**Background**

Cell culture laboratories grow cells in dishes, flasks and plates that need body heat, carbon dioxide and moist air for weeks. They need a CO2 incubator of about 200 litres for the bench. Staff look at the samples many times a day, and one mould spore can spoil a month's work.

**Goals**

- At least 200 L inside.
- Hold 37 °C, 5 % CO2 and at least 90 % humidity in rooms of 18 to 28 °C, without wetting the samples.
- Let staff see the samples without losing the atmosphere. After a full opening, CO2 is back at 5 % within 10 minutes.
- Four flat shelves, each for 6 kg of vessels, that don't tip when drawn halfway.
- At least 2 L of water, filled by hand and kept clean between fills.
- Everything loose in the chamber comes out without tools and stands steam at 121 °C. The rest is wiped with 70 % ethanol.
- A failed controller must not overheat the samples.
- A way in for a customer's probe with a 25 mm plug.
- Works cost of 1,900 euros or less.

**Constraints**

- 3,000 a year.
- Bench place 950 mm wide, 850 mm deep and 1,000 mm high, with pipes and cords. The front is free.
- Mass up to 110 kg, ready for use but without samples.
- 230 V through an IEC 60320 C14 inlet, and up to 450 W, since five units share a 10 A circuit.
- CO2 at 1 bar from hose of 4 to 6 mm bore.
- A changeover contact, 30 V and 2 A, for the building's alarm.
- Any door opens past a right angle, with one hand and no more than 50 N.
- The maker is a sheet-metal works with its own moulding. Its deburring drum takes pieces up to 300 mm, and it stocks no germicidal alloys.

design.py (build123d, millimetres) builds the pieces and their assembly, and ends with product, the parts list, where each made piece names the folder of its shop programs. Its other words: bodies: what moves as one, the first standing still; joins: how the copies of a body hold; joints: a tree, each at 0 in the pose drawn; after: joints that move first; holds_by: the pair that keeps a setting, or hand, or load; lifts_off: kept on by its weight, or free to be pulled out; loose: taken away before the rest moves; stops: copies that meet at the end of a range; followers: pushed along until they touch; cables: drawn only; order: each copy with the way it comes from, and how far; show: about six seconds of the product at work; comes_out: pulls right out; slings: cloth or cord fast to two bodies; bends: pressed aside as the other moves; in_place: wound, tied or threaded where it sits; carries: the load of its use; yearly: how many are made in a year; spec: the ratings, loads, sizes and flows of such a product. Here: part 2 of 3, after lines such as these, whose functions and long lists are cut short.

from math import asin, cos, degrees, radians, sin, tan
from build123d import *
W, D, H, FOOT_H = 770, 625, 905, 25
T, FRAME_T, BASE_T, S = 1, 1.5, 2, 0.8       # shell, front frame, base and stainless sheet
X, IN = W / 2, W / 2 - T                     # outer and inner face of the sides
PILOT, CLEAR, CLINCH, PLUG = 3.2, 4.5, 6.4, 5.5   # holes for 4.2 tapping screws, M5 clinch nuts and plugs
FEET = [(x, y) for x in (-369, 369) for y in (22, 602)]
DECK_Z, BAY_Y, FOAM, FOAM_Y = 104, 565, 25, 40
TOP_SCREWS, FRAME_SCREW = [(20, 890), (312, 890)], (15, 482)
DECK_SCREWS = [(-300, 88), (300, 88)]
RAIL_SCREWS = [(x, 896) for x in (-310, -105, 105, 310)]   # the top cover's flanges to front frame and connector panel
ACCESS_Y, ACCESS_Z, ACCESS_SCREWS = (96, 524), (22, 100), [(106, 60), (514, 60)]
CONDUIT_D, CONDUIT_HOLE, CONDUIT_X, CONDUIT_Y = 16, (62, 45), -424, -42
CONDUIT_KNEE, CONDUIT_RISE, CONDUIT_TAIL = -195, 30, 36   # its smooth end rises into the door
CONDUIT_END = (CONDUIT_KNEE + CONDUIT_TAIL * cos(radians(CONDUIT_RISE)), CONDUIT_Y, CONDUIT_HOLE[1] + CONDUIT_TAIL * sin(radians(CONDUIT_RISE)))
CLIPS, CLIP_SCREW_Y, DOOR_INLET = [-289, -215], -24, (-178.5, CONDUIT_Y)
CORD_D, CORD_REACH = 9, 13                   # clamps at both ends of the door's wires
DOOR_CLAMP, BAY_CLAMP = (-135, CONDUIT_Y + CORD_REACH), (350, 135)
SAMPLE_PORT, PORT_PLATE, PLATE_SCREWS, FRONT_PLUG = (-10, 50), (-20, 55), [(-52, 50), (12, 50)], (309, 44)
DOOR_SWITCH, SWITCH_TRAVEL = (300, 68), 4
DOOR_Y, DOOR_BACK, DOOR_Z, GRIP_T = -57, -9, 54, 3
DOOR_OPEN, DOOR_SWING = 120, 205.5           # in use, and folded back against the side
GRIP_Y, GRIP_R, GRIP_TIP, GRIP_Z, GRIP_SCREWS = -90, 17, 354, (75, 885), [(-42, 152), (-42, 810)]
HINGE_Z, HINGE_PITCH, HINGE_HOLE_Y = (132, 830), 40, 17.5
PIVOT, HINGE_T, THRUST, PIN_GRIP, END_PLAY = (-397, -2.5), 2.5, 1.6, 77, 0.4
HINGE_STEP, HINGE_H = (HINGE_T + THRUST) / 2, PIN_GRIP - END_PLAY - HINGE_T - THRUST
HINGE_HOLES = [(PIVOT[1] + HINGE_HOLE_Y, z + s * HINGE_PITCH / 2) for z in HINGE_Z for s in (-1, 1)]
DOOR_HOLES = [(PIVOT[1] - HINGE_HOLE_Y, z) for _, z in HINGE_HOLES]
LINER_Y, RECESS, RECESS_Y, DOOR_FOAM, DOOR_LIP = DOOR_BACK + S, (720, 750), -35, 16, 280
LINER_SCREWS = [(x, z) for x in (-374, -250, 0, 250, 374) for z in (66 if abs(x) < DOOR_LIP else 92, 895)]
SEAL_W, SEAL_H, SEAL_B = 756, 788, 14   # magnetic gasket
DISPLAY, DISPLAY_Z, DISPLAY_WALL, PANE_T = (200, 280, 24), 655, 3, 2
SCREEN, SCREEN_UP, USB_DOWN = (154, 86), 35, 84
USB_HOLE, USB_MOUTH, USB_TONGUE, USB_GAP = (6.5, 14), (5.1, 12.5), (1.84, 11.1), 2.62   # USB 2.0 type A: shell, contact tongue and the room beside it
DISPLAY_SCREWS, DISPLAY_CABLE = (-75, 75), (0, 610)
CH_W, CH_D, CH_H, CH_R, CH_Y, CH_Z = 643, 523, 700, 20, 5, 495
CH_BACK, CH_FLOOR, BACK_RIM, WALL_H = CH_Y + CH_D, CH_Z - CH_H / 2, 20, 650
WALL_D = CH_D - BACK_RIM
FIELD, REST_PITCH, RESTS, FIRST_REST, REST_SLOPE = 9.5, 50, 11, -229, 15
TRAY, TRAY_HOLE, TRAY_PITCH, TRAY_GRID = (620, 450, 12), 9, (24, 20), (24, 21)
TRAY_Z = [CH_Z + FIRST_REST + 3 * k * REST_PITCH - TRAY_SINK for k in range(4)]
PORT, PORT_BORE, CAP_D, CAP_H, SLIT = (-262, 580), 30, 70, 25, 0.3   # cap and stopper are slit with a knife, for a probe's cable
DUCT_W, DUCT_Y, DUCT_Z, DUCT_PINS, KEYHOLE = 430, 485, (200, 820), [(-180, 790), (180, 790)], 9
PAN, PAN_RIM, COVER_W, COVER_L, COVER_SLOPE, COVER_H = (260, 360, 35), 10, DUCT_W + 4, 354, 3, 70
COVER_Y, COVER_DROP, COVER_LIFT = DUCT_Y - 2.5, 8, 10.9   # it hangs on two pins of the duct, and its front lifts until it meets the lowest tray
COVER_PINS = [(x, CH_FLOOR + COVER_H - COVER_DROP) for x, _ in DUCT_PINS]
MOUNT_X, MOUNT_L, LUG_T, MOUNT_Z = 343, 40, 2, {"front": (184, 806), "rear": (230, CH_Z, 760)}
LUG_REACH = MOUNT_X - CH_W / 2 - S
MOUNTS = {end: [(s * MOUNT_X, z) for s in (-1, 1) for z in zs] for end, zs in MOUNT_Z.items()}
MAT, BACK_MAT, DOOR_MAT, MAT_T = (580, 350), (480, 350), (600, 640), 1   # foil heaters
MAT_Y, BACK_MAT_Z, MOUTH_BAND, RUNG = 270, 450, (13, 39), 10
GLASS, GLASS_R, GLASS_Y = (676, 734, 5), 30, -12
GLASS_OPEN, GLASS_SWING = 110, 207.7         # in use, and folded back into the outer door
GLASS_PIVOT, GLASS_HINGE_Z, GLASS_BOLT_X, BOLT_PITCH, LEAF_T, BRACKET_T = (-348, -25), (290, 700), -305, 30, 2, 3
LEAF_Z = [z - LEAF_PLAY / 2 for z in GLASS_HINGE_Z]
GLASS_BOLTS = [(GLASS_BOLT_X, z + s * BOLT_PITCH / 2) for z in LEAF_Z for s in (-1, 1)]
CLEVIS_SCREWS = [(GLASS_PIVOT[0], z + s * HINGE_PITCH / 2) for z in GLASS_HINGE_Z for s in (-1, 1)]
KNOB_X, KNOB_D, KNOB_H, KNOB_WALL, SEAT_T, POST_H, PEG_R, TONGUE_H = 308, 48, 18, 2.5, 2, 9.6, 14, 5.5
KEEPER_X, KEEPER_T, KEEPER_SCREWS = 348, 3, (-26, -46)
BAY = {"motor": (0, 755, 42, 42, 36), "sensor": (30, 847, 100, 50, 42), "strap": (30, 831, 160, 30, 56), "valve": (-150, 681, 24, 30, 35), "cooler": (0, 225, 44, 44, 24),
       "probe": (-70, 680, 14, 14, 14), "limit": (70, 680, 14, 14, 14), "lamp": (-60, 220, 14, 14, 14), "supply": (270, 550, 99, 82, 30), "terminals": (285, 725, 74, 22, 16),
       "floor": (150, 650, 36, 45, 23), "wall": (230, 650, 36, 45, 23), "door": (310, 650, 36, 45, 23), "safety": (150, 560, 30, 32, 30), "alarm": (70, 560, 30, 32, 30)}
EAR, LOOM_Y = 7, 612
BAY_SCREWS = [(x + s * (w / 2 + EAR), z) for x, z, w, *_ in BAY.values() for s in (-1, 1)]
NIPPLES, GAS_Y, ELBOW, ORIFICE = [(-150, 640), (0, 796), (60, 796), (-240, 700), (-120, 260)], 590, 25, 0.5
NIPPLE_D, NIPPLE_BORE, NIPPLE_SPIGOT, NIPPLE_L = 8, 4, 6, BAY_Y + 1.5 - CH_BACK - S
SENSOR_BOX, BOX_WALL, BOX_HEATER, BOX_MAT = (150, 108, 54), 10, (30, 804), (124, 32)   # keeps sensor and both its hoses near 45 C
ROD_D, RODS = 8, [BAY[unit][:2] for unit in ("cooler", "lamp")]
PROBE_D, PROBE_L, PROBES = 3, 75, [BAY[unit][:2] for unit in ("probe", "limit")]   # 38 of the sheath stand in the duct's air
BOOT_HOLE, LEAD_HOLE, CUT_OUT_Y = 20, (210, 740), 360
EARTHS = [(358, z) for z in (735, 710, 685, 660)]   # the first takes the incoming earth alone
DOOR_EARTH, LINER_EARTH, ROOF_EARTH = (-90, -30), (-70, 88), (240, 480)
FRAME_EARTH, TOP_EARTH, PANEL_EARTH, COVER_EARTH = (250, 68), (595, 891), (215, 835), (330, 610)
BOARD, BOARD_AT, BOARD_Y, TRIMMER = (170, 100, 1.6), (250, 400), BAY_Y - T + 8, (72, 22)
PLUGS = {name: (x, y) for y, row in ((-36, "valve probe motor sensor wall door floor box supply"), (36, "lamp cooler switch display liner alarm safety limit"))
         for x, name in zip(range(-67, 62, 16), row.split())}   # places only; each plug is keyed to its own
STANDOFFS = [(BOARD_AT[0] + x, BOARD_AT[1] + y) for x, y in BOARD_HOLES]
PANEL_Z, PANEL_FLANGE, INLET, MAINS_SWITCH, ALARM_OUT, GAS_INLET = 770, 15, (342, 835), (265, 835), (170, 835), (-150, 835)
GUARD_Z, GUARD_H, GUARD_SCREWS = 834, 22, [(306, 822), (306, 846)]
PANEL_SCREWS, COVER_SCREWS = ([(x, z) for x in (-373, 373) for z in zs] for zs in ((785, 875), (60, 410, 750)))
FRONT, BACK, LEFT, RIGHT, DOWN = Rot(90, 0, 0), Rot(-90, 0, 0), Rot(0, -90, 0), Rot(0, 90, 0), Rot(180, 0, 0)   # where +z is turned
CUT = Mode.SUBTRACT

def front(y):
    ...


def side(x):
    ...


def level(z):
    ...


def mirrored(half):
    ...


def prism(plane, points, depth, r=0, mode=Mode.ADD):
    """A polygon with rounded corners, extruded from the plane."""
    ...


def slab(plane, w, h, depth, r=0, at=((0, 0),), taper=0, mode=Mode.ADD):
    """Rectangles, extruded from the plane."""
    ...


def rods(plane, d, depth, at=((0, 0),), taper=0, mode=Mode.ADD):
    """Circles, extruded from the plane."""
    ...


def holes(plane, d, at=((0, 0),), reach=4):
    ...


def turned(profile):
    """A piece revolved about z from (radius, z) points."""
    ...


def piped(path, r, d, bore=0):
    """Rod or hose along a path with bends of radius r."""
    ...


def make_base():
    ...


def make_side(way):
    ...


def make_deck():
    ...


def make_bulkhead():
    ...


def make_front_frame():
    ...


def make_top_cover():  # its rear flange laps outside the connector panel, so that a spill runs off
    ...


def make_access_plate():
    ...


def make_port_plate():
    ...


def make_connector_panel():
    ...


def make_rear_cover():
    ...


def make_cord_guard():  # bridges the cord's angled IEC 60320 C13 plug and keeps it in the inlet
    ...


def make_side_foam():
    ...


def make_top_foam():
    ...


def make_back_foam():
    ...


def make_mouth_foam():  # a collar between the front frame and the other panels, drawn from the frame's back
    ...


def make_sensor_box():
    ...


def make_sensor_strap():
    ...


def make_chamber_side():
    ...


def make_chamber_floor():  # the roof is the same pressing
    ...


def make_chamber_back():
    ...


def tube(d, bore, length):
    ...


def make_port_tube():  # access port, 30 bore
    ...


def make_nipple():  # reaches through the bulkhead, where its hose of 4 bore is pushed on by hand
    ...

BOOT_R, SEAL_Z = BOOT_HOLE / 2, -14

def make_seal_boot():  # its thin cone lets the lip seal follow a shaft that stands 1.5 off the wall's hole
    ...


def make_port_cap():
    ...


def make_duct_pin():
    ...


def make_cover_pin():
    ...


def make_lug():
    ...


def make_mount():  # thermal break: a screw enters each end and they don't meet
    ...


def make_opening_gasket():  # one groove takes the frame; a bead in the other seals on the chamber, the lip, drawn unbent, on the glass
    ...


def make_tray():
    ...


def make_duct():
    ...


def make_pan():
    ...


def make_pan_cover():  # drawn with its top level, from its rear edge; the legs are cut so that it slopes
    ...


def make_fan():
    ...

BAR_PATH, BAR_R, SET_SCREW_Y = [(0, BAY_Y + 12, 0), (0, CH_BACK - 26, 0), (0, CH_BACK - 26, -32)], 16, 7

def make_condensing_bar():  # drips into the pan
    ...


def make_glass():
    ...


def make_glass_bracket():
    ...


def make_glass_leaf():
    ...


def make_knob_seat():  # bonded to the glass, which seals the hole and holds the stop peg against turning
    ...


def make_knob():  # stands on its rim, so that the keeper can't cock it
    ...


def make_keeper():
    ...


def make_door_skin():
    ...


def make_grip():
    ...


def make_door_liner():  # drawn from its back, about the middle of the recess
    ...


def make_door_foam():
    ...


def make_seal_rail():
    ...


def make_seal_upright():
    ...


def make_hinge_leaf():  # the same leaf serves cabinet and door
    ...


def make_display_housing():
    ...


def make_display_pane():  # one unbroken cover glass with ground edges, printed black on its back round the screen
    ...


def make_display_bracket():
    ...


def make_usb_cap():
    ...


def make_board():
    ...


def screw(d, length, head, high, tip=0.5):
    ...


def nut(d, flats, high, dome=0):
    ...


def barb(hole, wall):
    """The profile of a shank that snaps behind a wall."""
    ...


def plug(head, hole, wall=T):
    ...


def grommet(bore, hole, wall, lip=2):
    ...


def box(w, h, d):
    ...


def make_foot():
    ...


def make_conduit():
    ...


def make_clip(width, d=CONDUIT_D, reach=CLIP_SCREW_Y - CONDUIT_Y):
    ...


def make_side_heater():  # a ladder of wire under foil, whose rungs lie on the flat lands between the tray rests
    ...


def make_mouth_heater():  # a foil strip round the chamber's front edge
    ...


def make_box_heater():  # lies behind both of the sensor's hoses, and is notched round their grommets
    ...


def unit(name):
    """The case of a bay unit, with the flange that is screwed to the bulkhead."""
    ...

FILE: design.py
def barbed(body, ends):
    """A gas part with nozzles for hose of 4 bore at (x, z, way); their barbs are drawn plain"""
    with BuildPart() as part:
        add(body)
        for x, z, way in ends:
            rods(level(z), 4.8, way * 11, [(x, GAS_Y - BAY_Y)])
            rods(level(z + way * 11), 3.6, -way * 11 - z, [(x, GAS_Y - BAY_Y)], mode=CUT)
    return part.part


def make_sensor():
    with BuildPart() as sensor:
        add(barbed(unit("sensor"), [(-30, -25, -1), (30, -25, -1)]))
        holes(side(0), 8, [(GAS_Y - BAY_Y, 0)], 35)
    return sensor.part


def make_valve():  # its orifice meters 1 bar down to 3 L a minute
    with BuildPart() as valve:
        add(barbed(unit("valve"), [(0, 15, 1), (0, -15, -1)]))
        rods(front(55), 22, 20)
        with Locations((0, GAS_Y - BAY_Y, 0)):
            add(tube(4, ORIFICE, 1))
    return valve.part


def hose(leg):
    return piped([(0, -leg, 0), (0, 0, 0), (0, 0, ELBOW)], 12, 7, 4)


def make_port_stopper():
    with BuildPart() as stopper:
        add(turned([(0, 0), (14, 0), (16.5, 28), (0, 28)]))
        slab(Plane.XY, SLIT, 40, 28, at=[(0, 20)], mode=CUT)
    return stopper.part


def make_filter():
    return turned([(1.25, -11), (2.4, -11), (2.4, 0), (8, 0), (12.5, 5), (12.5, 46), (8, 51), (2.4, 51), (2.4, 62), (1.25, 62)])


STEPPED_BARB = [(3, 4), (3, 9), (3.3, 9), (2.7, 13), (2.3, 13), (2.3, 18), (2.6, 18), (2, 22)]   # crests of 6.6 and 5.2 for hose of 6 and 4 bore


def fitting(nose, cap=0):
    """A bulkhead fitting on a 10 hole, with barbs for hose of 4 to 6 bore, or capped outside."""
    outside = [(8, 0), (8, cap), (0, cap), (0, 2), (1.25, 2)] if cap else [(7, 0), (7, 4), *STEPPED_BARB, (1.25, 22)]
    return turned([(1.25, -nose - 11), (2.4, -nose - 11), (2.4, -nose), (5, -nose), (5, 0), *outside])


def probe(name, d, length):
    with BuildPart() as part:
        add(unit(name))
        rods(front(0), d, length)
    return part.part


def make_cooler():
    with BuildPart() as cooler:
        add(unit("cooler"))
        slab(front(50), 2, 44, 26, at=[(x, 0) for x in range(-18, 19, 6)])
        rods(front(14), ROD_D + 0.1, 14, mode=CUT)
        rods(Plane.XY, 4, BAY["cooler"][3] / 2, [(0, SET_SCREW_Y)], mode=CUT)
    return cooler.part


def make_motor():
    with BuildPart() as motor:
        add(unit("motor"))
        rods(front(20), 6.1, 20, mode=CUT)
    return motor.part


FAN_Y = CH_BACK - 7


def make_shaft():
    with BuildPart() as shaft:
        rods(Plane.XY, 6, FAN_Y - BAY_Y - 20)
        rods(Plane.XY, 6, 11.8)
        slab(Plane.XY, 3, 8, 12, at=[(3.5, 0)], mode=CUT)
        rods(level(11.8), 4, 9)
    return shaft.part


C14_MOUTH, C14_PINS = mirrored([(12.3, 4), (12.3, -7), (7, -12.5)]), [(-7, -2), (7, -2), (0, -6)]


def make_inlet():  # IEC 60320 C14
    with BuildPart() as inlet:
        slab(Plane.XY, 31, 35, 2.5, 2)
        slab(Plane.XY, 27.4, 31.4, -22)
        prism(front(5), [(-14.3, -T), (14.3, -T), (13.7, -6), (-13.7, -6)], 10)
        prism(level(2.5), C14_MOUTH, -17, mode=CUT)
        slab(level(-30), 2, 4, 28, at=C14_PINS[:2])
        slab(level(-30), 2, 4, 31, at=C14_PINS[2:])
    return inlet.part


def make_mains_plug():  # IEC 60320 C13, angled down; its cord is left off
    with BuildPart() as body:
        slab(level(2.5), 28, 34, GUARD_H - 3, 4, [(0, 3)])
        rods(front(45), 10, 25, [(0, 12)])
        prism(level(2.5), mirrored([(12, 3.7), (12, -6.9), (6.9, -12.2)]), -16.5)
        slab(level(2), 2, 4, -16, at=C14_PINS, mode=CUT)
    return body.part


def make_alarm_terminal():
    with BuildPart() as block:
        slab(Plane.XY, 22, 16, 9, 1)
        slab(Plane.XY, 19, 12.7, -11)
        prism(front(4), [(-9.9, -T), (9.9, -T), (9.4, -5), (-9.4, -5)], 8)
        holes(level(9), 3, [(x, 0) for x in (-5, 0, 5)], 6)
    return block.part


def make_rocker():
    with BuildPart() as switch:
        slab(Plane.XY, 21, 15, 2)
        slab(Plane.XY, 19, 12.7, -11)
        slab(level(-11), 0.8, 4.8, -6.1, at=[(-3.5, 0), (3.5, 0)])
        prism(front(5), [(-8, 2), (8.3, 2), (8.3, 5.1), (-8, 3)], 10)
    return switch.part


def make_screen():
    with BuildPart() as screen:
        slab(Plane.XY, *SCREEN, -DISPLAY_WALL)
        slab(level(-DISPLAY_WALL), 166, 102, -9)
    return screen.part


def make_usb_socket():
    with BuildPart() as socket:
        slab(Plane.XY, 11, 24, -18)
        slab(Plane.XY, USB_HOLE[0] - 0.1, USB_HOLE[1] - 0.1, DISPLAY_WALL, 1)
        slab(level(DISPLAY_WALL), *USB_MOUTH, -9, mode=CUT)
        slab(level(DISPLAY_WALL - 9), *USB_TONGUE, 8.5, at=[(USB_GAP + (USB_TONGUE[0] - USB_MOUTH[0]) / 2, 0)])
    return socket.part


def on_front(y, places, turn=FRONT):
    return [Pos(x, y, z) * turn for x, z in places]


def on_side(x, places, turn=None):
    return [Pos(x, y, z) * (turn or (RIGHT if x > 0 else LEFT)) for y, z in places]


def in_bay(name):
    return Pos(BAY[name][0], BAY_Y, BAY[name][1])


PAN_Y, WALL_Y = CH_BACK - PAN[1] / 2 - PAN_RIM - 0.5, CH_Y + WALL_D / 2
LUG_Y = {"front": FRAME_T + MOUNT_L, "rear": BAY_Y - T - MOUNT_L}
ROOF_TAB = (*ROOF_EARTH, CH_FLOOR + CH_H + S + LUG_REACH)
CUT_OUT = (0, CUT_OUT_Y, CH_FLOOR + CH_H + S + MAT_T)   # on the roof's heater, the hottest
FILTER_Z = GAS_INLET[1] - ELBOW - 52
USB_AT = (DISPLAY[0] / 2, DOOR_Y - DISPLAY[2] / 2, DISPLAY_Z - USB_DOWN)
BRACKET_Z = DISPLAY_Z - DISPLAY[1] / 2 + DISPLAY_WALL + 0.3

if __name__ == "__main__":
    tapper, long_tapper, small_tapper, button = screw(4.2, 9.5, 8, 3.5, 3.4), screw(4.2, 13, 8, 3.5, 3.4), screw(2.9, 9.5, 5.5, 2.4, 2.3), screw(5, 10, 9.5, 2.75)
    clinch = turned([(2.5, -0.9), (3.2, -0.9), (3.2, 0), (4.35, 0), (4.35, 2), (2.5, 2)])
    pin = turned([(0, 2), (5, 2), (5, 0), (3, 0), (3, -PIN_GRIP), (2.5, -PIN_GRIP), (2.5, -PIN_GRIP - 0.75), (3, -PIN_GRIP - 0.75), (3, -PIN_GRIP - 3), (0, -PIN_GRIP - 3)])
    wall, floor, tray, lug, mount, leaf = make_chamber_side(), make_chamber_floor(), make_tray(), make_lug(), make_mount(), make_hinge_leaf()
    walls = [Rot(0, 0, a) * Pos(-CH_W / 2, 0, CH_Z) * Plane.YZ.location for a in (0, 180)]
    floors = [Pos(0, 0, CH_Z) * Rot(0, a, 0) * Pos(0, 0, -CH_H / 2) for a in (0, 180)]
    seals = [Pos(0, LINER_Y, CH_Z) * BACK * Rot(0, 0, a) * Pos(0, ((SEAL_W if a % 180 else SEAL_H) - SEAL_B) / 2) for a in (0, 180, 90, 270)]
    pins = [*(Pos(*PIVOT, z + HINGE_STEP + HINGE_H / 2) for z in HINGE_Z), *(Pos(*GLASS_PIVOT, z + (PIN_GRIP - END_PLAY) / 2) for z in GLASS_HINGE_Z)]
    display, knob, fan = Pos(0, DOOR_Y, DISPLAY_Z) * FRONT, Pos(KNOB_X, GLASS_Y, CH_Z) * FRONT, Pos(0, FAN_Y, BAY["motor"][1]) * FRONT
    usb = Pos(USB_AT) * Plane.YZ.location
    clamps = [*(Pos(GAS_INLET[0], GAS_Y, z) for z in (BAY["valve"][1] + 18, FILTER_Z - 8, FILTER_Z + 54)), *on_front(D - 14, [GAS_INLET])]
    stud, boot = turned([(0, 0), (2, 0), (2, 12), (0, 12)]), on_front(CH_BACK, [BAY["motor"][:2]])[0]
    # earth points, on faces masked from paint: nine on studs, then the chamber's and the liner's on screws
    earths = [*on_front(BAY_Y, EARTHS, BACK), Pos(*DOOR_EARTH, DOOR_Z + T), *on_side(IN - T, [TOP_EARTH], LEFT), *on_front(D, [PANEL_EARTH, COVER_EARTH]),
              *on_front(FRAME_T, [FRAME_EARTH], BACK), Pos(ROOF_TAB) * BACK, *on_front(DOOR_BACK, [LINER_EARTH])]
    anchors = [on_front(BAY_Y, [BAY_CLAMP], BACK)[0] * Rot(0, 0, 90), Pos(*DOOR_CLAMP, DOOR_Z + T) * Rot(0, 0, 180)]
    assembly = Compound(children=[
        Location() * make_base(),  # Base-1
        Location() * make_side(-1),  # Left side-1
        Location() * make_side(1),  # Right side-1
        Location() * make_deck(),  # Deck-1
        Location() * make_bulkhead(),  # Bulkhead-1
        Location() * make_front_frame(),  # Front frame-1
        Location() * make_top_cover(),  # Top cover-1
        Pos(X, 0, 0) * make_access_plate(),  # Access plate-1
        Location() * make_port_plate(),  # Port plate-1
        Pos(0, D, 0) * make_connector_panel(),  # Connector panel-1
        Pos(0, D, 0) * make_rear_cover(),  # Rear cover-1
        Pos(0, D + T, 0) * make_cord_guard(),  # Cord guard-1
        *[Pos(x, y, FOOT_H + BASE_T) * nut(10, 16, 8) for x, y in FEET],  # Weld nut
        *[Pos(x, y, FOOT_H - 8.4) * nut(10, 16, 8.4) for x, y in FEET],  # Lock nut
        *[Pos(x, y, 0) * make_foot() for x, y in FEET],  # Foot
        *[Pos(0, (BAY_Y - T + FOAM_Y) / 2, (H - 28 + DECK_Z) / 2) * Rot(0, 0, a) * Pos(-IN, 0) * RIGHT * make_side_foam() for a in (0, 180)],  # Side foam
        *[Pos(0, (BAY_Y - T - FOAM + FOAM_Y) / 2, z) * Rot(0, a, 0) * make_top_foam() for z, a in ((DECK_Z, 0), (H - T, 180))],  # Top foam
        Pos(0, BAY_Y - T, 0) * FRONT * make_back_foam(),  # Back foam-1
        Pos(0, FRAME_T, CH_Z) * BACK * make_mouth_foam(),  # Mouth foam-1
        *[p * tapper for x in (-X, X) for p in on_side(x, [FRAME_SCREW, *TOP_SCREWS])],  # Side screw
        *[p * tapper for p in on_side(X + T, ACCESS_SCREWS)],  # Access screw
        *[p * tapper for p in on_front(0, DECK_SCREWS) + on_front(-T, PLATE_SCREWS) + on_front(-KEEPER_T, [(KEEPER_X, CH_Z + z) for z in KEEPER_SCREWS]) + on_front(0, RAIL_SCREWS)],  # Front screw
        *[p * tapper for p in on_front(D + T, PANEL_SCREWS + COVER_SCREWS, BACK) + on_front(D + 2 * T, GUARD_SCREWS + RAIL_SCREWS, BACK)],  # Rear screw
        *[p * plug(11, PLUG) for p in on_side(X, HINGE_HOLES)],  # Hinge plug
        *[p * plug(11, PLUG, GRIP_T) for p in on_side(X, DOOR_HOLES)],  # Grip plug
        on_side(X, [CONDUIT_HOLE])[0] * plug(30, 22),  # Cable plug-1
        on_front(0, [FRONT_PLUG])[0] * plug(11, PLUG, FRAME_T),  # Front plug-1
        *[p * floor for p in floors],  # Chamber floor
        *[Pos(0, WALL_Y) * p * wall for p in walls],  # Chamber side
        Pos(0, CH_BACK, CH_Z) * FRONT * make_chamber_back(),  # Chamber back-1
        *[Pos(x, LUG_Y[end], z) * Rot(180 * (end == "front"), 180 * (x < 0), 0) * lug for end in MOUNTS for x, z in MOUNTS[end]],  # Lug
        Pos(ROOF_TAB) * LEFT * lug,  # Lug-11
        *[p * mount for p in on_front(FRAME_T, MOUNTS["front"], BACK) + on_front(LUG_Y["rear"], MOUNTS["rear"], BACK)],  # Mount
        *[p * long_tapper for p in on_front(LUG_Y["front"] + LUG_T, MOUNTS["front"], BACK) + on_front(LUG_Y["rear"] - LUG_T, MOUNTS["rear"])],  # Lug screw
        *[p * long_tapper for p in on_front(0, MOUNTS["front"]) + on_front(BAY_Y, MOUNTS["rear"], BACK)],  # Mount screw
        *[p * make_nipple() for p in on_front(CH_BACK + S, NIPPLES, BACK)],  # Nipple
        *[p * make_duct_pin() for p in on_front(CH_BACK, DUCT_PINS)],  # Duct pin
        Pos(PORT[0], CH_BACK - 10, PORT[1]) * BACK * make_port_tube(),  # Port tube-1
        Pos(PORT[0], CH_BACK, PORT[1]) * FRONT * make_port_cap(),  # Port cap-1
        Pos(PORT[0], D - 12, PORT[1]) * BACK * make_port_stopper(),  # Port stopper-1
        Pos(0, 0, CH_Z) * FRONT * make_opening_gasket(),  # Opening gasket-1
        *[p * Pos(0, MAT_Y, -S - MAT_T) * box(*MAT, MAT_T) for p in floors],  # Heater
        *[Pos(0, WALL_Y) * p * Pos(0, 0, FIELD - S - MAT_T) * make_side_heater() for p in walls],  # Side heater
        Pos(0, CH_BACK + S, BACK_MAT_Z) * BACK * box(*BACK_MAT, MAT_T),  # Back heater-1
        Pos(0, 0, CH_Z) * FRONT * make_mouth_heater(),  # Mouth heater-1
        Pos(CUT_OUT) * box(30, 16, 8),  # Thermal switch-1
        *[p * grommet(ROD_D - 0.6, 12, S) for p in on_front(CH_BACK, RODS)],  # Wall grommet
        *[p * grommet(PROBE_D - 0.4, 12, S) for p in on_front(CH_BACK, PROBES)],  # Probe grommet
        boot * make_seal_boot(),  # Seal boot-1
        boot * Pos(0, 0, SEAL_Z) * turned([(3.2, 0), (5, 0), (5, 4), (4.3, 4), (4.3, 1), (3.7, 1), (3.4, 3.6), (3, 3.6), (3, 2.8)]),  # Shaft seal-1
        Location() * make_duct(),  # Duct-1
        *[p * make_cover_pin() for p in on_front(DUCT_Y, COVER_PINS)],  # Cover pin
        Pos(0, PAN_Y, CH_FLOOR) * make_pan(),  # Water pan-1
        Pos(0, COVER_Y, CH_FLOOR + COVER_H) * Rot(COVER_SLOPE, 0, 0) * make_pan_cover(),  # Pan cover-1
        *[Pos(0, DUCT_Y - TRAY[1] / 2, z) * tray for z in TRAY_Z],  # Tray
        in_bay("motor") * make_motor(),  # Motor-1
        fan * make_shaft(),  # Motor shaft-1
        fan * make_fan(),  # Fan-1
        fan * Pos(0, 0, 12) * turned([(2, 0), (4, 0), (4, 5.2), (8, 5.2), (8, 9.2), (2, 9.2)]),  # Fan nut-1
        Pos(BAY["cooler"][0], 0, BAY["cooler"][1]) * make_condensing_bar(),  # Condensing bar-1
        in_bay("cooler") * make_cooler(),  # Cooler-1
        in_bay("cooler") * Pos(0, SET_SCREW_Y, ROD_D / 2 + 16) * turned([(0, -16), (1.55, -16), (2, -15.5), (2, 0), (0, 0)]),  # Bar screw-1
        *[in_bay(name) * probe(name, PROBE_D, PROBE_L) for name in ("probe", "limit")],  # Thermistor
        in_bay("lamp") * probe("lamp", ROD_D, 66),  # UV lamp-1
        in_bay("sensor") * make_sensor(),  # CO2 sensor-1
        on_front(BAY_Y, [BOX_HEATER], BACK)[0] * make_box_heater(),  # Box heater-1
        in_bay("strap") * BACK * make_sensor_box(),  # Sensor box-1
        in_bay("strap") * make_sensor_strap(),  # Sensor strap-1
        in_bay("valve") * make_valve(),  # Gas valve-1
        in_bay("supply") * unit("supply"),  # Power supply-1
        *[in_bay(name) * unit(name) for name in ("wall", "floor", "door")],  # Relay
        *[in_bay(name) * unit(name) for name in ("safety", "alarm")],  # Power relay
        in_bay("terminals") * unit("terminals"),  # Terminal block-1
        *[p * tapper for p in on_front(BAY_Y + 2, BAY_SCREWS, BACK)],  # Bay screw
        *[Pos(x, GAS_Y, z) * hose(GAS_Y - BAY_Y - 2) for x, z in NIPPLES[:4]],  # Elbow hose
        Pos(GAS_INLET[0], GAS_Y, GAS_INLET[1]) * DOWN * hose(D - GAS_Y - 12),  # Inlet hose-1
        Pos(GAS_INLET[0], GAS_Y, BAY["valve"][1] + 16) * tube(7, 4, 60),  # Gas hose-1
        *[Pos(x, GAS_Y, z) * make_filter() for x, z in ((GAS_INLET[0], FILTER_Z), (NIPPLES[3][0], NIPPLES[3][1] + ELBOW + 1))],  # Gas filter
        *[p * tube(8.2, 6.8, 5) for p in clamps],  # Hose clamp
        on_front(D + T, [GAS_INLET], BACK)[0] * fitting(12),  # Gas inlet-1
        on_front(-T, [SAMPLE_PORT])[0] * fitting(10, 4.5),  # Sample port-1
        *[p * nut(10, 14, 4) for p in on_front(D, [GAS_INLET]) + on_front(FRAME_T, [SAMPLE_PORT], BACK)],  # Fitting nut
        on_front(D + T, [INLET], BACK)[0] * make_inlet(),  # Mains inlet-1
        on_front(D + T, [MAINS_SWITCH], BACK)[0] * make_rocker(),  # Mains switch-1
        on_front(D + T, [INLET], BACK)[0] * make_mains_plug(),  # Mains plug-1
        on_front(D + T, [ALARM_OUT], BACK)[0] * make_alarm_terminal(),  # Alarm terminal-1
        *[p * Pos(0, 0, -t) * stud for p, t in zip(earths, [T] * 8 + [FRAME_T])],  # Earth stud
        *[p * Pos(0, 0, -t) * DOWN * screw(4, 12, 8, 3.1) for p, t in zip(earths[-2:], (LUG_T, S))],  # Earth screw
        *[p * tube(8, 4.3, 0.5) for p in earths],  # Earth washer
        *[p * Pos(0, 0, 0.5) * tube(9, 4.3, 2) for p in earths],  # Earth lug
        *[p * Pos(0, 0, 2.5) * nut(4, 7, 5) for p in earths],  # Earth nut
        *[p * tube(4.2, 3, 8) for p in on_front(BAY_Y - T, STANDOFFS, BACK)],  # Standoff
        Pos(BOARD_AT[0], BOARD_Y, BOARD_AT[1]) * BACK * make_board(),  # Control board-1
        *[p * screw(3, 6, 5.6, 2.4) for p in on_front(BOARD_Y + BOARD[2], STANDOFFS, BACK)],  # Board screw
        on_front(BAY_Y, [LEAD_HOLE], BACK)[0] * grommet(16, 22, T),  # Lead grommet-1
        *[p * grommet(NIPPLE_D - 0.6, 12, T) for p in on_front(BAY_Y, NIPPLES, BACK)],  # Hose grommet
        on_front(0, [DOOR_SWITCH])[0] * turned([(3.1, 2), (7, 2), (7, 0), *barb(10, FRAME_T), (4.6, -28), (0, -28), (0, -12), (3.1, -12)]),  # Door switch-1
        on_front(LINER_Y, [DOOR_SWITCH])[0] * turned([(0, 0), (2, 0), (3, -1), (3, -19), (0, -19)]),  # Switch plunger-1
        Pos(0, GLASS_Y + GLASS[2], CH_Z) * FRONT * make_glass(),  # Glass door-1
        *[Pos(*GLASS_PIVOT, z) * make_glass_bracket() for z in GLASS_HINGE_Z],  # Glass bracket
        *[Pos(*GLASS_PIVOT, z) * make_glass_leaf() for z in LEAF_Z],  # Glass leaf
        *[p * button for p in on_front(-BRACKET_T, CLEVIS_SCREWS)],  # Bracket screw
        *[p * screw(5, 14, 9.5, 2.75) for p in on_front(GLASS_Y - 1 - LEAF_T, GLASS_BOLTS)],  # Glass screw
        *[p * turned([(2.65, 1), (7.5, 1), (7.5, 0), (3.9, 0), (3.9, -4.5), (2.65, -4.5)]) for p in on_front(GLASS_Y, GLASS_BOLTS)],  # Glass bush
        *[p * tube(15, 5.3, 1) for p in on_front(GLASS_Y + GLASS[2], [*GLASS_BOLTS, (KNOB_X, CH_Z)], BACK)],  # Glass washer
        *[p * nut(5, 8, 4, 6) for p in on_front(GLASS_Y + GLASS[2] + 1, [*GLASS_BOLTS, (KNOB_X, CH_Z)], BACK)],  # Dome nut
        knob * make_knob_seat(),  # Knob seat-1
        knob * make_knob(),  # Knob-1
        knob * Pos(0, 0, POST_H - 0.6) * tube(16, 8.4, 0.8),  # Wave washer-1
        knob * Pos(0, 0, POST_H) * tube(15, 5.3, 1.2),  # Knob washer-1
        knob * Pos(0, 0, POST_H + 1.2) * screw(5, 22, 9.5, 2.75),  # Knob screw-1
        Pos(KEEPER_X, 0, CH_Z) * make_keeper(),  # Keeper-1
        Location() * make_door_skin(),  # Door skin-1
        Location() * make_grip(),  # Grip-1
        Pos(0, LINER_Y, CH_Z) * BACK * make_door_liner(),  # Door liner-1
        Pos(0, DOOR_Y + T, CH_Z) * BACK * make_door_foam(),  # Door foam-1
        Pos(0, RECESS_Y - S, CH_Z) * FRONT * box(*DOOR_MAT, MAT_T),  # Door heater-1
        *[p * make_seal_rail() for p in seals[:2]],  # Seal rail
        *[p * make_seal_upright() for p in seals[2:]],  # Seal upright
        *[p * Pos(0, 0, 5.5) * box(SEAL_W - 4.2, 9.8, 2) for p in seals[:2]],  # Rail magnet
        *[p * Pos(0, 0, 5.5) * box(SEAL_H - 24, 9.8, 2) for p in seals[2:]],  # Upright magnet
        *[p * tapper for p in on_front(LINER_Y, LINER_SCREWS, BACK)],  # Liner screw
        *[p * tapper for p in on_side(X, GRIP_SCREWS)],  # Grip screw
        *[Pos(*PIVOT, z) * Rot(a, 0, 0) * Pos(0, 0, -HINGE_STEP) * leaf for a in (0, 180) for z in HINGE_Z],  # Hinge leaf
        *[p * button for p in on_side(-X - HINGE_T, HINGE_HOLES + DOOR_HOLES)],  # Hinge screw
        *[p * clinch for p in on_side(FRAME_T - IN, HINGE_HOLES, RIGHT) + on_front(FRAME_T, CLEVIS_SCREWS, BACK) + on_side(-IN, DOOR_HOLES, RIGHT)],  # Clinch nut
        *[p * pin for p in pins],  # Hinge pin
        *[p * Pos(0, 0, -PIN_GRIP - 0.72) * tube(11, 5, 0.7) for p in pins],  # Pin clip
        *[p * Pos(0, 0, -z) * tube(12, 6.4, THRUST) for p, t in zip(pins, (HINGE_T, HINGE_T, BRACKET_T, BRACKET_T)) for z in (t + THRUST, PIN_GRIP - END_PLAY - t)],  # Thrust washer
        display * make_display_housing(),  # Display housing-1
        display * Pos(0, 0, DISPLAY[2] - PANE_T) * make_display_pane(),  # Display pane-1
        display * Pos(0, SCREEN_UP, DISPLAY[2] - PANE_T) * make_screen(),  # Touch screen-1
        usb * Pos(0, 0, -0.1) * make_usb_cap(),  # USB cap-1
        usb * Pos(0, 0, -DISPLAY_WALL - 0.35) * make_usb_socket(),  # USB socket-1
        *[Pos(x, DOOR_Y, BRACKET_Z) * FRONT * make_display_bracket() for x in DISPLAY_SCREWS],  # Display bracket
        *[display * Pos(x, 1.7 - DISPLAY[1] / 2, DISPLAY[2] / 2) * FRONT * small_tapper for x in DISPLAY_SCREWS],  # Display screw
        Location() * make_conduit(),  # Conduit-1
        on_side(-X, [CONDUIT_HOLE])[0] * grommet(CONDUIT_D - 2.4, 22, T),  # Conduit bush-1
        Pos(CLIPS[0], CONDUIT_Y, CONDUIT_HOLE[1]) * make_clip(12),  # Narrow clip-1
        Pos(CLIPS[1], CONDUIT_Y, CONDUIT_HOLE[1]) * make_clip(20),  # Wide clip-1
        *[Pos(x, CLIP_SCREW_Y, DOOR_Z - 2) * DOWN * tapper for x in CLIPS],  # Clip screw
        on_front(DOOR_Y, [DISPLAY_CABLE])[0] * grommet(9, 12, T),  # Door grommet-1
        *[p * Pos(0, 0, -T) * stud for p in anchors],  # Clamp stud
        *[p * Pos(0, CORD_REACH, CORD_D / 2 + 1) * DOWN * make_clip(12, CORD_D, CORD_REACH) for p in anchors],  # Cord clamp
        *[p * Pos(0, 0, 2) * nut(4, 7, 5) for p in anchors],  # Clamp nut
    ])


def copies(piece, count, first=1):
    return [f"{piece}-{n}" for n in range(first, first + count)]


def made(material, finish, *names, **more):
    return {name: {"folder": name.lower().replace(" ", "_"), "material": material, "finish": finish, **more} for name in names}


def bought(what, *names, **more):
    return {name: {"bought": what, **more} for name in names}


def put(names, way, travel=30):
    return {"put": [names] if isinstance(names, str) else names, "from": way, "travel": travel}


def group(name, *steps):
    return {"group": name, "steps": list(steps)}


def earthing(first, inside, count=1):
    return [put(copies(f"Earth {part}", count, first), inside) for part in ("washer", "lug", "nut")]


def joined(how, host, *guests):
    return [[guest, host, how] for guest in guests]


def paired(how, guests, hosts):
    return [[guest, host, how] for guest, host in zip(guests, hosts)]

GALVANISED, STAINLESS, WHITE = "galvanised steel DX51D", "stainless steel 304", "#ececea paint"
UP, BELOW, FORE, AFT, WEST, EAST = [0, 0, 1], [0, 0, -1], [0, -1, 0], [0, 1, 0], [-1, 0, 0], [1, 0, 0]
OPEN = {"door": DOOR_OPEN, "knob": 90, "glass": GLASS_OPEN}
LEFT_LUGS, RIGHT_LUGS = copies("Lug", 2) + copies("Lug", 3, 5), copies("Lug", 2, 3) + copies("Lug", 3, 8)
SEALS = [*copies("Seal rail", 2), *copies("Seal upright", 2)]
DOOR = ["Door skin-1", "Grip-1", "Door liner-1", "Door foam-1", "Door heater-1", *SEALS, *copies("Rail magnet", 2), *copies("Upright magnet", 2), *copies("Liner screw", 10), *copies("Grip screw", 2),
        *copies("Hinge leaf", 2, 3), *copies("Hinge screw", 4, 5), *copies("Clinch nut", 4, 9), *copies("Grip plug", 4), "Display housing-1", "Display pane-1", "Touch screen-1",
        "USB socket-1", "Earth stud-5", "Earth screw-2", *(f"Earth {part}-{n}" for part in ("washer", "lug", "nut") for n in (5, 11)), *copies("Display bracket", 2), *copies("Display screw", 2),
        "Narrow clip-1", "Wide clip-1", *copies("Clip screw", 2), "Door grommet-1", "Clamp stud-2", "Cord clamp-2", "Clamp nut-2"]
HEATERS = [*copies("Heater", 2), *copies("Side heater", 2), "Back heater-1", "Mouth heater-1"]


def cable(colour, d, fixed, on_door=()):
    """A cable in straight runs with eased corners, between points on the cabinet, then on the door."""
    points, through = [Vector(p) for p in (*fixed, *on_door)], []
    for n, (a, b) in enumerate(zip(points, points[1:])):
        way = (b - a).normalized()
        ease = way * min(8, abs(b - a) / 3)
        for k, p in ((n, a + ease * (n > 0)), (n + 1, b - ease * (n < len(points) - 2))):
            through.append(["cabinet" if k < len(fixed) else "outer door", [*p], [*way]])
    return {"d": d, "finish": f"{colour} rubber", "through": through}


def terminal(name, along=0, way=1):
    """From a terminal on the top or bottom of a bay unit out to the loom."""
    x, z, _, h, _ = BAY[name]
    return [(x + along, BAY_Y + 9, z + way * h / 2), (x + along, BAY_Y + 12, z + way * (h / 2 + 12)), (x + along, LOOM_Y, z + way * (h / 2 + 16))]


def socket(name, along=1):
    """From a plug on the board out to the loom."""
    return [(BOARD_AT[0] + PLUGS[name][0] + along, y, BOARD_AT[1] - PLUGS[name][1]) for y in (BOARD_Y + BOARD[2], LOOM_Y)]


def panel_pin(at, dx, dz, depth):
    return [(at[0] + dx, D + T - depth, at[1] + dz), (at[0] + dx, BAY_Y + 20, at[1] + dz - 10)]


def ways(first, count):
    """A bridged group of the terminal block. Each way has a clamp above and below, and each wire takes its own."""
    return [terminal("terminals", 6 * n - 33, way) for n in range(first, first + count) for way in (-1, 1)]


LIVE, HEAT, WALLS, NEUTRAL = ways(0, 2), ways(2, 2), ways(4, 3), ways(7, 5)
GROUND, JACKET_Y = [[(x + 4, y, z) for y in (BAY_Y + 1.5, LOOM_Y)] for x, z in EARTHS], CH_BACK + 6
JACKET, ROOF_Z = [(LEAD_HOLE[0], y, LEAD_HOLE[1]) for y in (LOOM_Y, JACKET_Y)], CUT_OUT[2]
FLOOR_LEAD = [(280, JACKET_Y, CH_FLOOR - 8), (260, 440, CH_FLOOR - S - MAT_T)]
WALL_LEADS = [*([(s * 332, JACKET_Y, 725), (s * 332, 480, 660), (s * (CH_W / 2 - FIELD + S + MAT_T), WALL_Y + 191, 660)] for s in (-1, 1)),
              [(200, JACKET_Y, ROOF_Z + 8), (180, 440, ROOF_Z)], [(180, CH_BACK + S + MAT_T, 620)], [*((205, y, ROOF_Z + 8) for y in (JACKET_Y, 60)), (205, 34, ROOF_Z)]]
TO_DOOR = [*((BAY_CLAMP[0] - CORD_REACH, BAY_Y + CORD_D / 2 + 1, z) for z in (BAY_CLAMP[1] + 25, 70)), (-300, *CONDUIT_HOLE), (20 - X, *CONDUIT_HOLE),
           (CONDUIT_X + 20, *CONDUIT_HOLE), (CONDUIT_X, CONDUIT_HOLE[0] - 20, CONDUIT_HOLE[1])]
IN_DOOR = [*((x, y, CONDUIT_HOLE[1]) for x, y in ((CONDUIT_X, CONDUIT_Y + 20), (CONDUIT_X + 20, CONDUIT_Y), (CONDUIT_KNEE, CONDUIT_Y))), CONDUIT_END,
           *((DOOR_CLAMP[0] + x, CONDUIT_Y, DOOR_Z + T + CORD_D / 2 + 1) for x in (-15, 15))]
DOOR_LEADS = [[*IN_DOOR, *((x, RECESS_Y - 3, z) for z in (104, CH_Z - DOOR_MAT[1] / 2 + 5))] for x in (-115, -105, -95)]
TO_BOX = [(BOX_HEATER[0] + 6, y, z) for y, z in ((LOOM_Y, 750), (BAY_Y + 3, 765), (BAY_Y + 3, 790))]
SCREEN_FOOT = (DOOR_Y - 14, DISPLAY_Z + SCREEN_UP - 51)
CABLES = [
    # mains: inlet and fuse, switch, terminals; then the supply, and the heaters through the high limit's relay, the cut-out and a relay for each zone
    cable("brown", 2, panel_pin(INLET, -7, 2, 30) + panel_pin(MAINS_SWITCH, 3.5, 0, 17)[::-1]),
    cable("brown", 2, panel_pin(MAINS_SWITCH, -3.5, 0, 17) + LIVE.pop()[1::-1]),
    cable("blue", 2, panel_pin(INLET, 7, 2, 30) + NEUTRAL.pop()[1::-1]),
    *[cable("brown", 2, LIVE.pop() + terminal(name, -10)[::-1]) for name in ("supply", "safety")],
    cable("blue", 2, NEUTRAL.pop() + terminal("supply")[::-1]),
    *[cable("brown", 2, [*start, *JACKET, (s * 25, JACKET_Y, ROOF_Z + 8), (s * 25, CUT_OUT_Y + 20, ROOF_Z + 6), (s * 15, CUT_OUT_Y, ROOF_Z + 4)])
      for start, s in ((terminal("safety", 10), -1), (HEAT.pop(), 1))],
    *[cable("brown", 2, HEAT.pop() + terminal(name, -10)[::-1]) for name in ("wall", "floor", "door")],
    cable("brown", 2, terminal("wall", 10) + WALLS.pop()[::-1]),
    *[cable(colour, 2, pole.pop() + JACKET + lead) for colour, pole in (("brown", WALLS), ("blue", NEUTRAL)) for lead in WALL_LEADS],
    *[cable(colour, 2, start + JACKET + FLOOR_LEAD) for colour, start in (("brown", terminal("floor", 10)), ("blue", NEUTRAL.pop()))],
    *[cable("black", 3, start + TO_DOOR, lead) for start, lead in zip((terminal("door", 10), NEUTRAL.pop()), DOOR_LEADS)],   # double-insulated
    # protective earth
    cable("green", 2, panel_pin(INLET, 0, 6, 30) + GROUND[0][::-1]),
    *[cable("green", 2, [*GROUND[1], (x - 10, GAS_Y, z - 10), (x, y, z)])
      for x, y, z in ((IN - T - 1.5, TOP_EARTH[0], TOP_EARTH[1] - 4), *((x - 4, D - 1.5, z) for x, z in (PANEL_EARTH, COVER_EARTH)))],
    cable("green", 2, GROUND[2] + terminal("supply", 10)[::-1]),
    cable("green", 2, [*GROUND[2], *JACKET, *((ROOF_TAB[0] + 4, y, ROOF_TAB[2]) for y in (JACKET_Y, ROOF_TAB[1] + 1.5))]),
    cable("green", 2, [*GROUND[3], *((FRAME_EARTH[0] + 4, y, FRAME_EARTH[1]) for y in (LOOM_Y, FRAME_T + 1.5))]),
    cable("green", 2, GROUND[3] + TO_DOOR, [*IN_DOOR, (DOOR_EARTH[0] - 4, DOOR_EARTH[1], DOOR_Z + 2.5)]),
    cable("green", 2, [], [(DOOR_EARTH[0] + 4, DOOR_EARTH[1], DOOR_Z + 2.5), *((LINER_EARTH[0] - 4, y, LINER_EARTH[1]) for y in (DOOR_EARTH[1], DOOR_BACK - 1.5))]),
    # 12 V and signals, in cables of two to four cores
    *[cable("grey", 4, socket(name) + terminal(name, 6, -1)[::-1]) for name in ("supply", "wall", "floor", "door", "safety", "alarm", "motor", "probe", "limit", "valve")],
    *[cable("grey", 4, socket(name) + terminal(name, 6)[::-1]) for name in ("cooler", "lamp")],
    cable("grey", 4, socket("sensor") + TO_BOX + terminal("sensor", 6, -1)[:1]),
    *[cable(colour, 1.5, [*socket("box", x), *TO_BOX, (BOX_HEATER[0] + 6 * x, BAY_Y + MAT_T, BOX_HEATER[1])]) for colour, x in (("red", 0), ("black", 2.5))],
    cable("grey", 4, terminal("alarm") + panel_pin(ALARM_OUT, 0, 0, 11)[::-1]),
    cable("grey", 3, socket("liner") + TO_DOOR, DOOR_LEADS[2]),
    cable("grey", 4, [*socket("switch"), (DOOR_SWITCH[0], LOOM_Y, DOOR_SWITCH[1]), (DOOR_SWITCH[0], 28, DOOR_SWITCH[1])]),
    cable("black", 5, socket("display") + TO_DOOR, [*IN_DOOR, (0, DOOR_Y + 5, 104), (0, DOOR_Y + 5, DISPLAY_CABLE[1]), (0, SCREEN_FOOT[0], DISPLAY_CABLE[1]), (0, *SCREEN_FOOT)]),
    cable("black", 3, [], [(60, *SCREEN_FOOT), (62, SCREEN_FOOT[0], USB_AT[2] + 12), (USB_AT[0] - 21, *USB_AT[1:])]),
    cable("white", 7, [*((NIPPLES[4][0], y, NIPPLES[4][1]) for y in (BAY_Y + 11, GAS_Y)), (NIPPLES[4][0], GAS_Y, 70), *((SAMPLE_PORT[0], y, SAMPLE_PORT[1]) for y in (90, 18))]),
]


def act(name, joint, to, grip, at, by, curve):
    return {"act": name, "joint": joint, "from": 0, "to": to, "grip": grip, "at": at, "hold": "Base-1", "by": by, "curve": curve, "source": "worked"}


product = {
    "name": "CO2 cell culture incubator, 230 L",
    "yearly": 3000,
    "pieces": {
        **made(GALVANISED, WHITE, "Base", "Left side", "Right side", "Deck", "Bulkhead", "Front frame", "Top cover", "Access plate", "Port plate", "Door skin", "Display bracket"),
        **made(GALVANISED, "zinc steel", "Connector panel", "Rear cover", "Cord guard", "Sensor strap"),
        **made("steel DC01", WHITE, "Door liner"),
        **made(STAINLESS, "stainless steel", "Chamber side", "Chamber floor", "Chamber back", "Lug", "Nipple", "Duct pin", "Cover pin", "Port tube", "Duct", "Water pan", "Pan cover", "Tray",
               "Hinge leaf", "Glass bracket", "Glass leaf", "Keeper"),
        **made("foam", "white foam", "Side foam", "Top foam", "Back foam", "Mouth foam", "Door foam", "Sensor box"),   # rigid polystyrene bead foam
        **made("PBT-GF30", "black plastic", "Mount", "Knob seat"),
        **made("silicone", "light grey rubber", "Opening gasket", "Seal boot"),
        **made("silicone", "black rubber", "Port cap"),
        **made("silicone", "#3a4243 rubber", "USB cap"),
        **made("PP", "white plastic", "Fan"),
        **made("aluminium 6061-T4", "aluminium", "Condensing bar"),
        **made("soda-lime glass", "clear", "Glass door"),   # toughened after drilling
        **made("PA6-GF30", "light grey plastic", "Knob"),
        **made("ABS", "#ececea plastic", "Grip"),
        **made("ABS", "#3a4243 plastic", "Display housing"),
        **made("soda-lime glass", "#1c1c1c glass", "Display pane"),
        **made("PVC", "grey plastic", "Seal rail", "Seal upright", flexible=True),
        **made("FR4", "green", "Control board"),
        **bought("TAPPING 4.2x9.5", "Side screw", "Access screw", "Front screw", "Rear screw", "Bay screw", "Liner screw", "Grip screw", "Clip screw"),
        **bought("TAPPING 4.2x13", "Lug screw", "Mount screw"),
        **bought("TAPPING 2.9x9.5", "Display screw"),
        **bought("ISO7380 M5x10", "Hinge screw", "Bracket screw"),
        **bought("ISO7380 M5x14", "Glass screw", finish="stainless steel"),
        **bought("ISO7380 M5x22", "Knob screw", finish="stainless steel"),   # it and the glass screws are set with thread-locker
        **bought("ISO7045 M3x6", "Board screw"),
        **bought("ISO4032 M10", "Lock nut"),
        **bought("ISO10511 M4", "Earth nut", "Clamp nut"),
        **bought("DIN466 M4", "Fan nut", finish="stainless steel"),
        **bought("ISO4026 M4x16", "Bar screw", finish="stainless steel"),
        **bought("DIN1587 M5", "Dome nut", finish="stainless steel"),
        **bought("wave spring washer 8.4 x 16, free height 1.6, 30 N/mm, stainless", "Wave washer", material=STAINLESS, flexible=True),
        **bought("DIN6799 5", "Pin clip"),
        **bought("NYLON M6", "Thrust washer"),
        **bought("CLINCH M5", "Clinch nut"),
        **bought("STANDOFF M3x8", "Standoff"),
        **bought("STUD M4x12", "Earth stud", "Clamp stud"),
        **bought("ISO7045 M4x12", "Earth screw"),
        **bought("serrated lock washer DIN 6798 A M4", "Earth washer", material="spring steel", finish="zinc steel"),
        **bought("ring terminals M4, tinned copper", "Earth lug", material="copper", finish="tin"),
        **bought("large washer DIN 9021 M5, stainless", "Knob washer", material=STAINLESS),
        **bought("large nylon washer 5.3 x 15 x 1", "Glass washer", material="PA6", finish="white plastic"),
        **bought("flanged nylon bush 5.3 x 7.8 x 4.5", "Glass bush", material="PA6", finish="white plastic"),
        **bought("grooved clevis pin 6 x 80, stainless", "Hinge pin", material=STAINLESS),
        **bought("hexagon weld nut DIN 929 M10", "Weld nut", material="mild steel S235", threads=[{"male": False, "d": 10, "pitch": 1.5, "from": [0, 0, 0], "to": [0, 0, 8]}]),
        **bought("levelling foot M10 x 33, plated", "Foot", material="mild steel S235", finish="chrome", threads=[{"male": True, "d": 10, "pitch": 1.5, "from": [0, 0, 12], "to": [0, 0, 45]}]),
        **bought("snap-in hole plug 5.5 for 1 thick, white", "Hinge plug", material="LDPE", finish="#dcdcda plastic"),
        **bought("snap-in hole plug 5.5 for 3 thick, white", "Grip plug", material="LDPE", finish="#dcdcda plastic"),
        **bought("snap-in hole plug 5.5 for 1.5 thick, black", "Front plug", material="LDPE", finish="black plastic"),
        **bought("snap-in hole plug 22", "Cable plug", material="LDPE", finish="#dcdcda plastic"),
        **bought("silicone stopper 28 to 33, slit to the middle", "Port stopper", material="silicone", finish="white rubber"),
        **bought("silicone grommet 8 in 12", "Wall grommet", material="silicone", finish="white rubber"),
        **bought("silicone grommet 3 in 12", "Probe grommet", material="silicone", finish="white rubber"),
        **bought("spring-loaded PTFE lip seal 6 x 10 x 4", "Shaft seal", material="PTFE", finish="white plastic"),
        **bought("rubber grommet 16 in 22", "Lead grommet", material="rubber EPDM", finish="black rubber"),
        **bought("rubber grommet 9 in 12", "Door grommet", material="rubber EPDM", finish="black rubber"),
        **bought("rubber grommet 8 in 12", "Hose grommet", material="rubber EPDM", finish="black rubber"),
        **bought("rubber conduit bush 13.6 in 22", "Conduit bush", material="rubber EPDM", finish="black rubber"),
        **bought("corrugated conduit 16 with a plain end", "Conduit", material="PP", finish="black plastic", flexible=True),
        **bought("nylon cable clamp 9 x 12", "Cord clamp", material="PA6", finish="white plastic"),
        **bought("nylon P-clip 16 x 12", "Narrow clip", material="PA6", finish="light grey plastic"),
        **bought("nylon P-clip 16 x 20", "Wide clip", material="PA6", finish="#efeedd plastic"),
        **bought("flexible magnet strip 10 x 2 x 752", "Rail magnet", finish="black plastic", grams=55),
        **bought("flexible magnet strip 10 x 2 x 764", "Upright magnet", finish="black plastic", grams=55),
        **bought("silicone hose 4 x 7, 43 long", "Elbow hose", "Inlet hose", material="silicone", finish="white rubber"),
        **bought("silicone hose 4 x 7, 60 long", "Gas hose", material="silicone", finish="white rubber"),
        **bought("one-ear hose clamp 7 to 8, stainless", "Hose clamp", material=STAINLESS),
        **bought("in-line gas filter 0.3 um, hydrophobic", "Gas filter", material="PP", finish="white plastic", grams=12),
        **bought("bulkhead hose fitting M10x1 with a stepped barb for 4 to 6 bore, stainless", "Gas inlet", material=STAINLESS, threads=[{"male": True, "d": 10, "pitch": 1, "from": [0, 0, 0], "to": [0, 0, -12]}]),
        **bought("capped bulkhead hose fitting M10x1, stainless", "Sample port", material=STAINLESS, threads=[{"male": True, "d": 10, "pitch": 1, "from": [0, 0, 0], "to": [0, 0, -10]}]),
        **bought("panel nut M10x1", "Fitting nut", material=STAINLESS, threads=[{"male": False, "d": 10, "pitch": 1, "from": [0, 0, 0], "to": [0, 0, 4]}]),
        **bought("solenoid valve 12 V 2 W, normally closed, 1 bar, orifice 0.5", "Gas valve", material=STAINLESS, grams=110),
        **bought("dual-beam infrared CO2 sensor 0 to 20 %, heated, 12 V 3 W", "CO2 sensor", finish="black plastic", grams=220),
        **bought("thermistor air probe 10 k, stainless sheath 3 x 0.2 in a plastic holder", "Thermistor", material=STAINLESS, grams=12),
        **bought("side-emitting UV-C LED probe 275 nm 12 V 1 W", "UV lamp", material=STAINLESS, grams=30),
        **bought("Peltier cooler with cold block, thermistor and heat sink 12 V 6 W", "Cooler", material="aluminium 6063-T6", grams=170,
                 threads=[{"male": False, "d": 4, "pitch": 0.7, "from": [0, SET_SCREW_Y, ROD_D / 2], "to": [0, SET_SCREW_Y, BAY["cooler"][3] / 2]}]),
        **bought("brushless fan motor 12 V 3 W", "Motor", finish="black paint", grams=220),
        **bought("brushless fan motor 12 V 3 W", "Motor shaft", material=STAINLESS, threads=[{"male": True, "d": 4, "pitch": 0.7, "from": [0, 0, 11.8], "to": [0, 0, 20.8]}]),
        **bought("self-adhesive foil heater 230 V 45 W with thermal fuse 77 C", "Heater", finish="aluminium", grams=150),
        **bought("self-adhesive foil heater 230 V 40 W with thermal fuse 77 C", "Back heater", finish="aluminium", grams=125),
        **bought("self-adhesive foil heater 230 V 50 W with thermal fuse 77 C", "Side heater", finish="aluminium", grams=60),
        **bought("self-adhesive foil heater strip 230 V 45 W with thermal fuse 77 C", "Mouth heater", finish="aluminium", grams=70),
        **bought("self-adhesive foil heater 230 V 70 W with thermistor, thermostat 55 C and thermal fuse", "Door heater", finish="aluminium", grams=300),
        **bought("self-adhesive foil heater 12 V 10 W with thermostat 55 C and thermal fuse", "Box heater", finish="aluminium", grams=10),
        **bought("bimetal thermal cut-out 65 C 250 V 10 A", "Thermal switch", finish="black plastic", grams=6),
        **bought("enclosed power supply 230 V to 12 V 50 W", "Power supply", finish="aluminium", grams=230),
        **bought("solid-state relay 240 V 10 A, finger-safe", "Relay", finish="black plastic", grams=70),
        **bought("flange-mount changeover relay, coil 12 V 0.5 W, contact 250 V 10 A, finger-safe", "Power relay", finish="black plastic", grams=35),
        **bought("push-in terminal block 12-way with bridges, 24 clamps, 250 V, finger-safe", "Terminal block", finish="grey plastic", grams=50),
        **bought("snap-in terminal 3-way 30 V 2 A for the remote alarm", "Alarm terminal", finish="green plastic", grams=6),
        **bought("mains cord with angled IEC 60320 C13 plug", "Mains plug", finish="black plastic", grams=40),
        **bought("mains inlet IEC 60320 C14 with fuse T 3.15 A", "Mains inlet", finish="black plastic", grams=25),
        **bought("SWITCH rocker", "Mains switch"),
        **bought("plunger door switch 250 V 5 A", "Door switch", "Switch plunger", finish="black plastic", grams=5),
        **bought("7 inch touch display module with USB host 12 V 4 W", "Touch screen", finish="#050505 glossy plastic", grams=260),
        **bought("USB type A socket", "USB socket", finish="black plastic", grams=8),
    },
    "bodies": {
        "cabinet": ["Base-1"],
        "outer door": DOOR,
        "glass door": ["Glass door-1", *copies("Glass leaf", 2), *copies("Glass screw", 4), *copies("Glass bush", 4), *copies("Glass washer", 5), *copies("Dome nut", 5), "Knob seat-1", "Wave washer-1",
                       "Knob washer-1", "Knob screw-1"],
        "knob": ["Knob-1"],
        "fan": ["Motor shaft-1", "Fan-1", "Fan nut-1"],
        "plunger": ["Switch plunger-1"],
        "cap": ["USB cap-1"],
        "pan": ["Water pan-1"],
        "cover": ["Pan cover-1"],
        **{f"tray {n}": [f"Tray-{n}"] for n in range(1, 5)},
    },
    "joins": [
        # spot and projection welds
        *joined("weld", "Base-1", "Left side-1", "Right side-1", *copies("Weld nut", 4)),
        *joined("weld", "Left side-1", "Deck-1", "Bulkhead-1"), *joined("weld", "Right side-1", "Deck-1", "Bulkhead-1"),
        *joined("weld", "Door skin-1", *copies("Display bracket", 2)),
        *joined("weld", "Chamber side-1", *LEFT_LUGS), *joined("weld", "Chamber side-2", *RIGHT_LUGS),
        ["Lug-11", "Chamber floor-2", "weld"],
        # gas-tight TIG seams
        *joined("weld", "Chamber back-1", *copies("Chamber floor", 2), *copies("Chamber side", 2), *copies("Nipple", 5), *copies("Duct pin", 2), "Port tube-1"),
        *joined("weld", "Duct-1", *copies("Cover pin", 2)),
        *[[wall, floor, "weld"] for wall in copies("Chamber side", 2) for floor in copies("Chamber floor", 2)],
        # hot-plate welds
        *[[rail, upright, "weld"] for rail in SEALS[:2] for upright in SEALS[2:]],
        # adhesive and tape
        ["Knob seat-1", "Glass door-1", "glue"], ["Mouth foam-1", "Front frame-1", "glue"], ["Sensor box-1", "Sensor strap-1", "glue"], ["Box heater-1", "Bulkhead-1", "glue"],
        *joined("glue", "Door liner-1", *SEALS, "Door heater-1"),
        *paired("glue", HEATERS, [*copies("Chamber floor", 2), *copies("Chamber side", 2), "Chamber back-1", "Chamber floor-2"]),
        *paired("glue", [*copies("Side foam", 2), *copies("Top foam", 2), "Back foam-1", "Door foam-1"], ["Left side-1", "Right side-1", "Deck-1", "Top cover-1", "Bulkhead-1", "Door skin-1"]),
        *joined("glue", "Display housing-1", "Display pane-1", "Touch screen-1", "USB socket-1"),
        ["Thermal switch-1", "Heater-2", "glue"],
        # clinched, snapped, crimped, pushed on or hung
        *joined("press", "Front frame-1", *copies("Clinch nut", 8)), *joined("snap", "Front frame-1", "Front plug-1", "Door switch-1", "Opening gasket-1"),
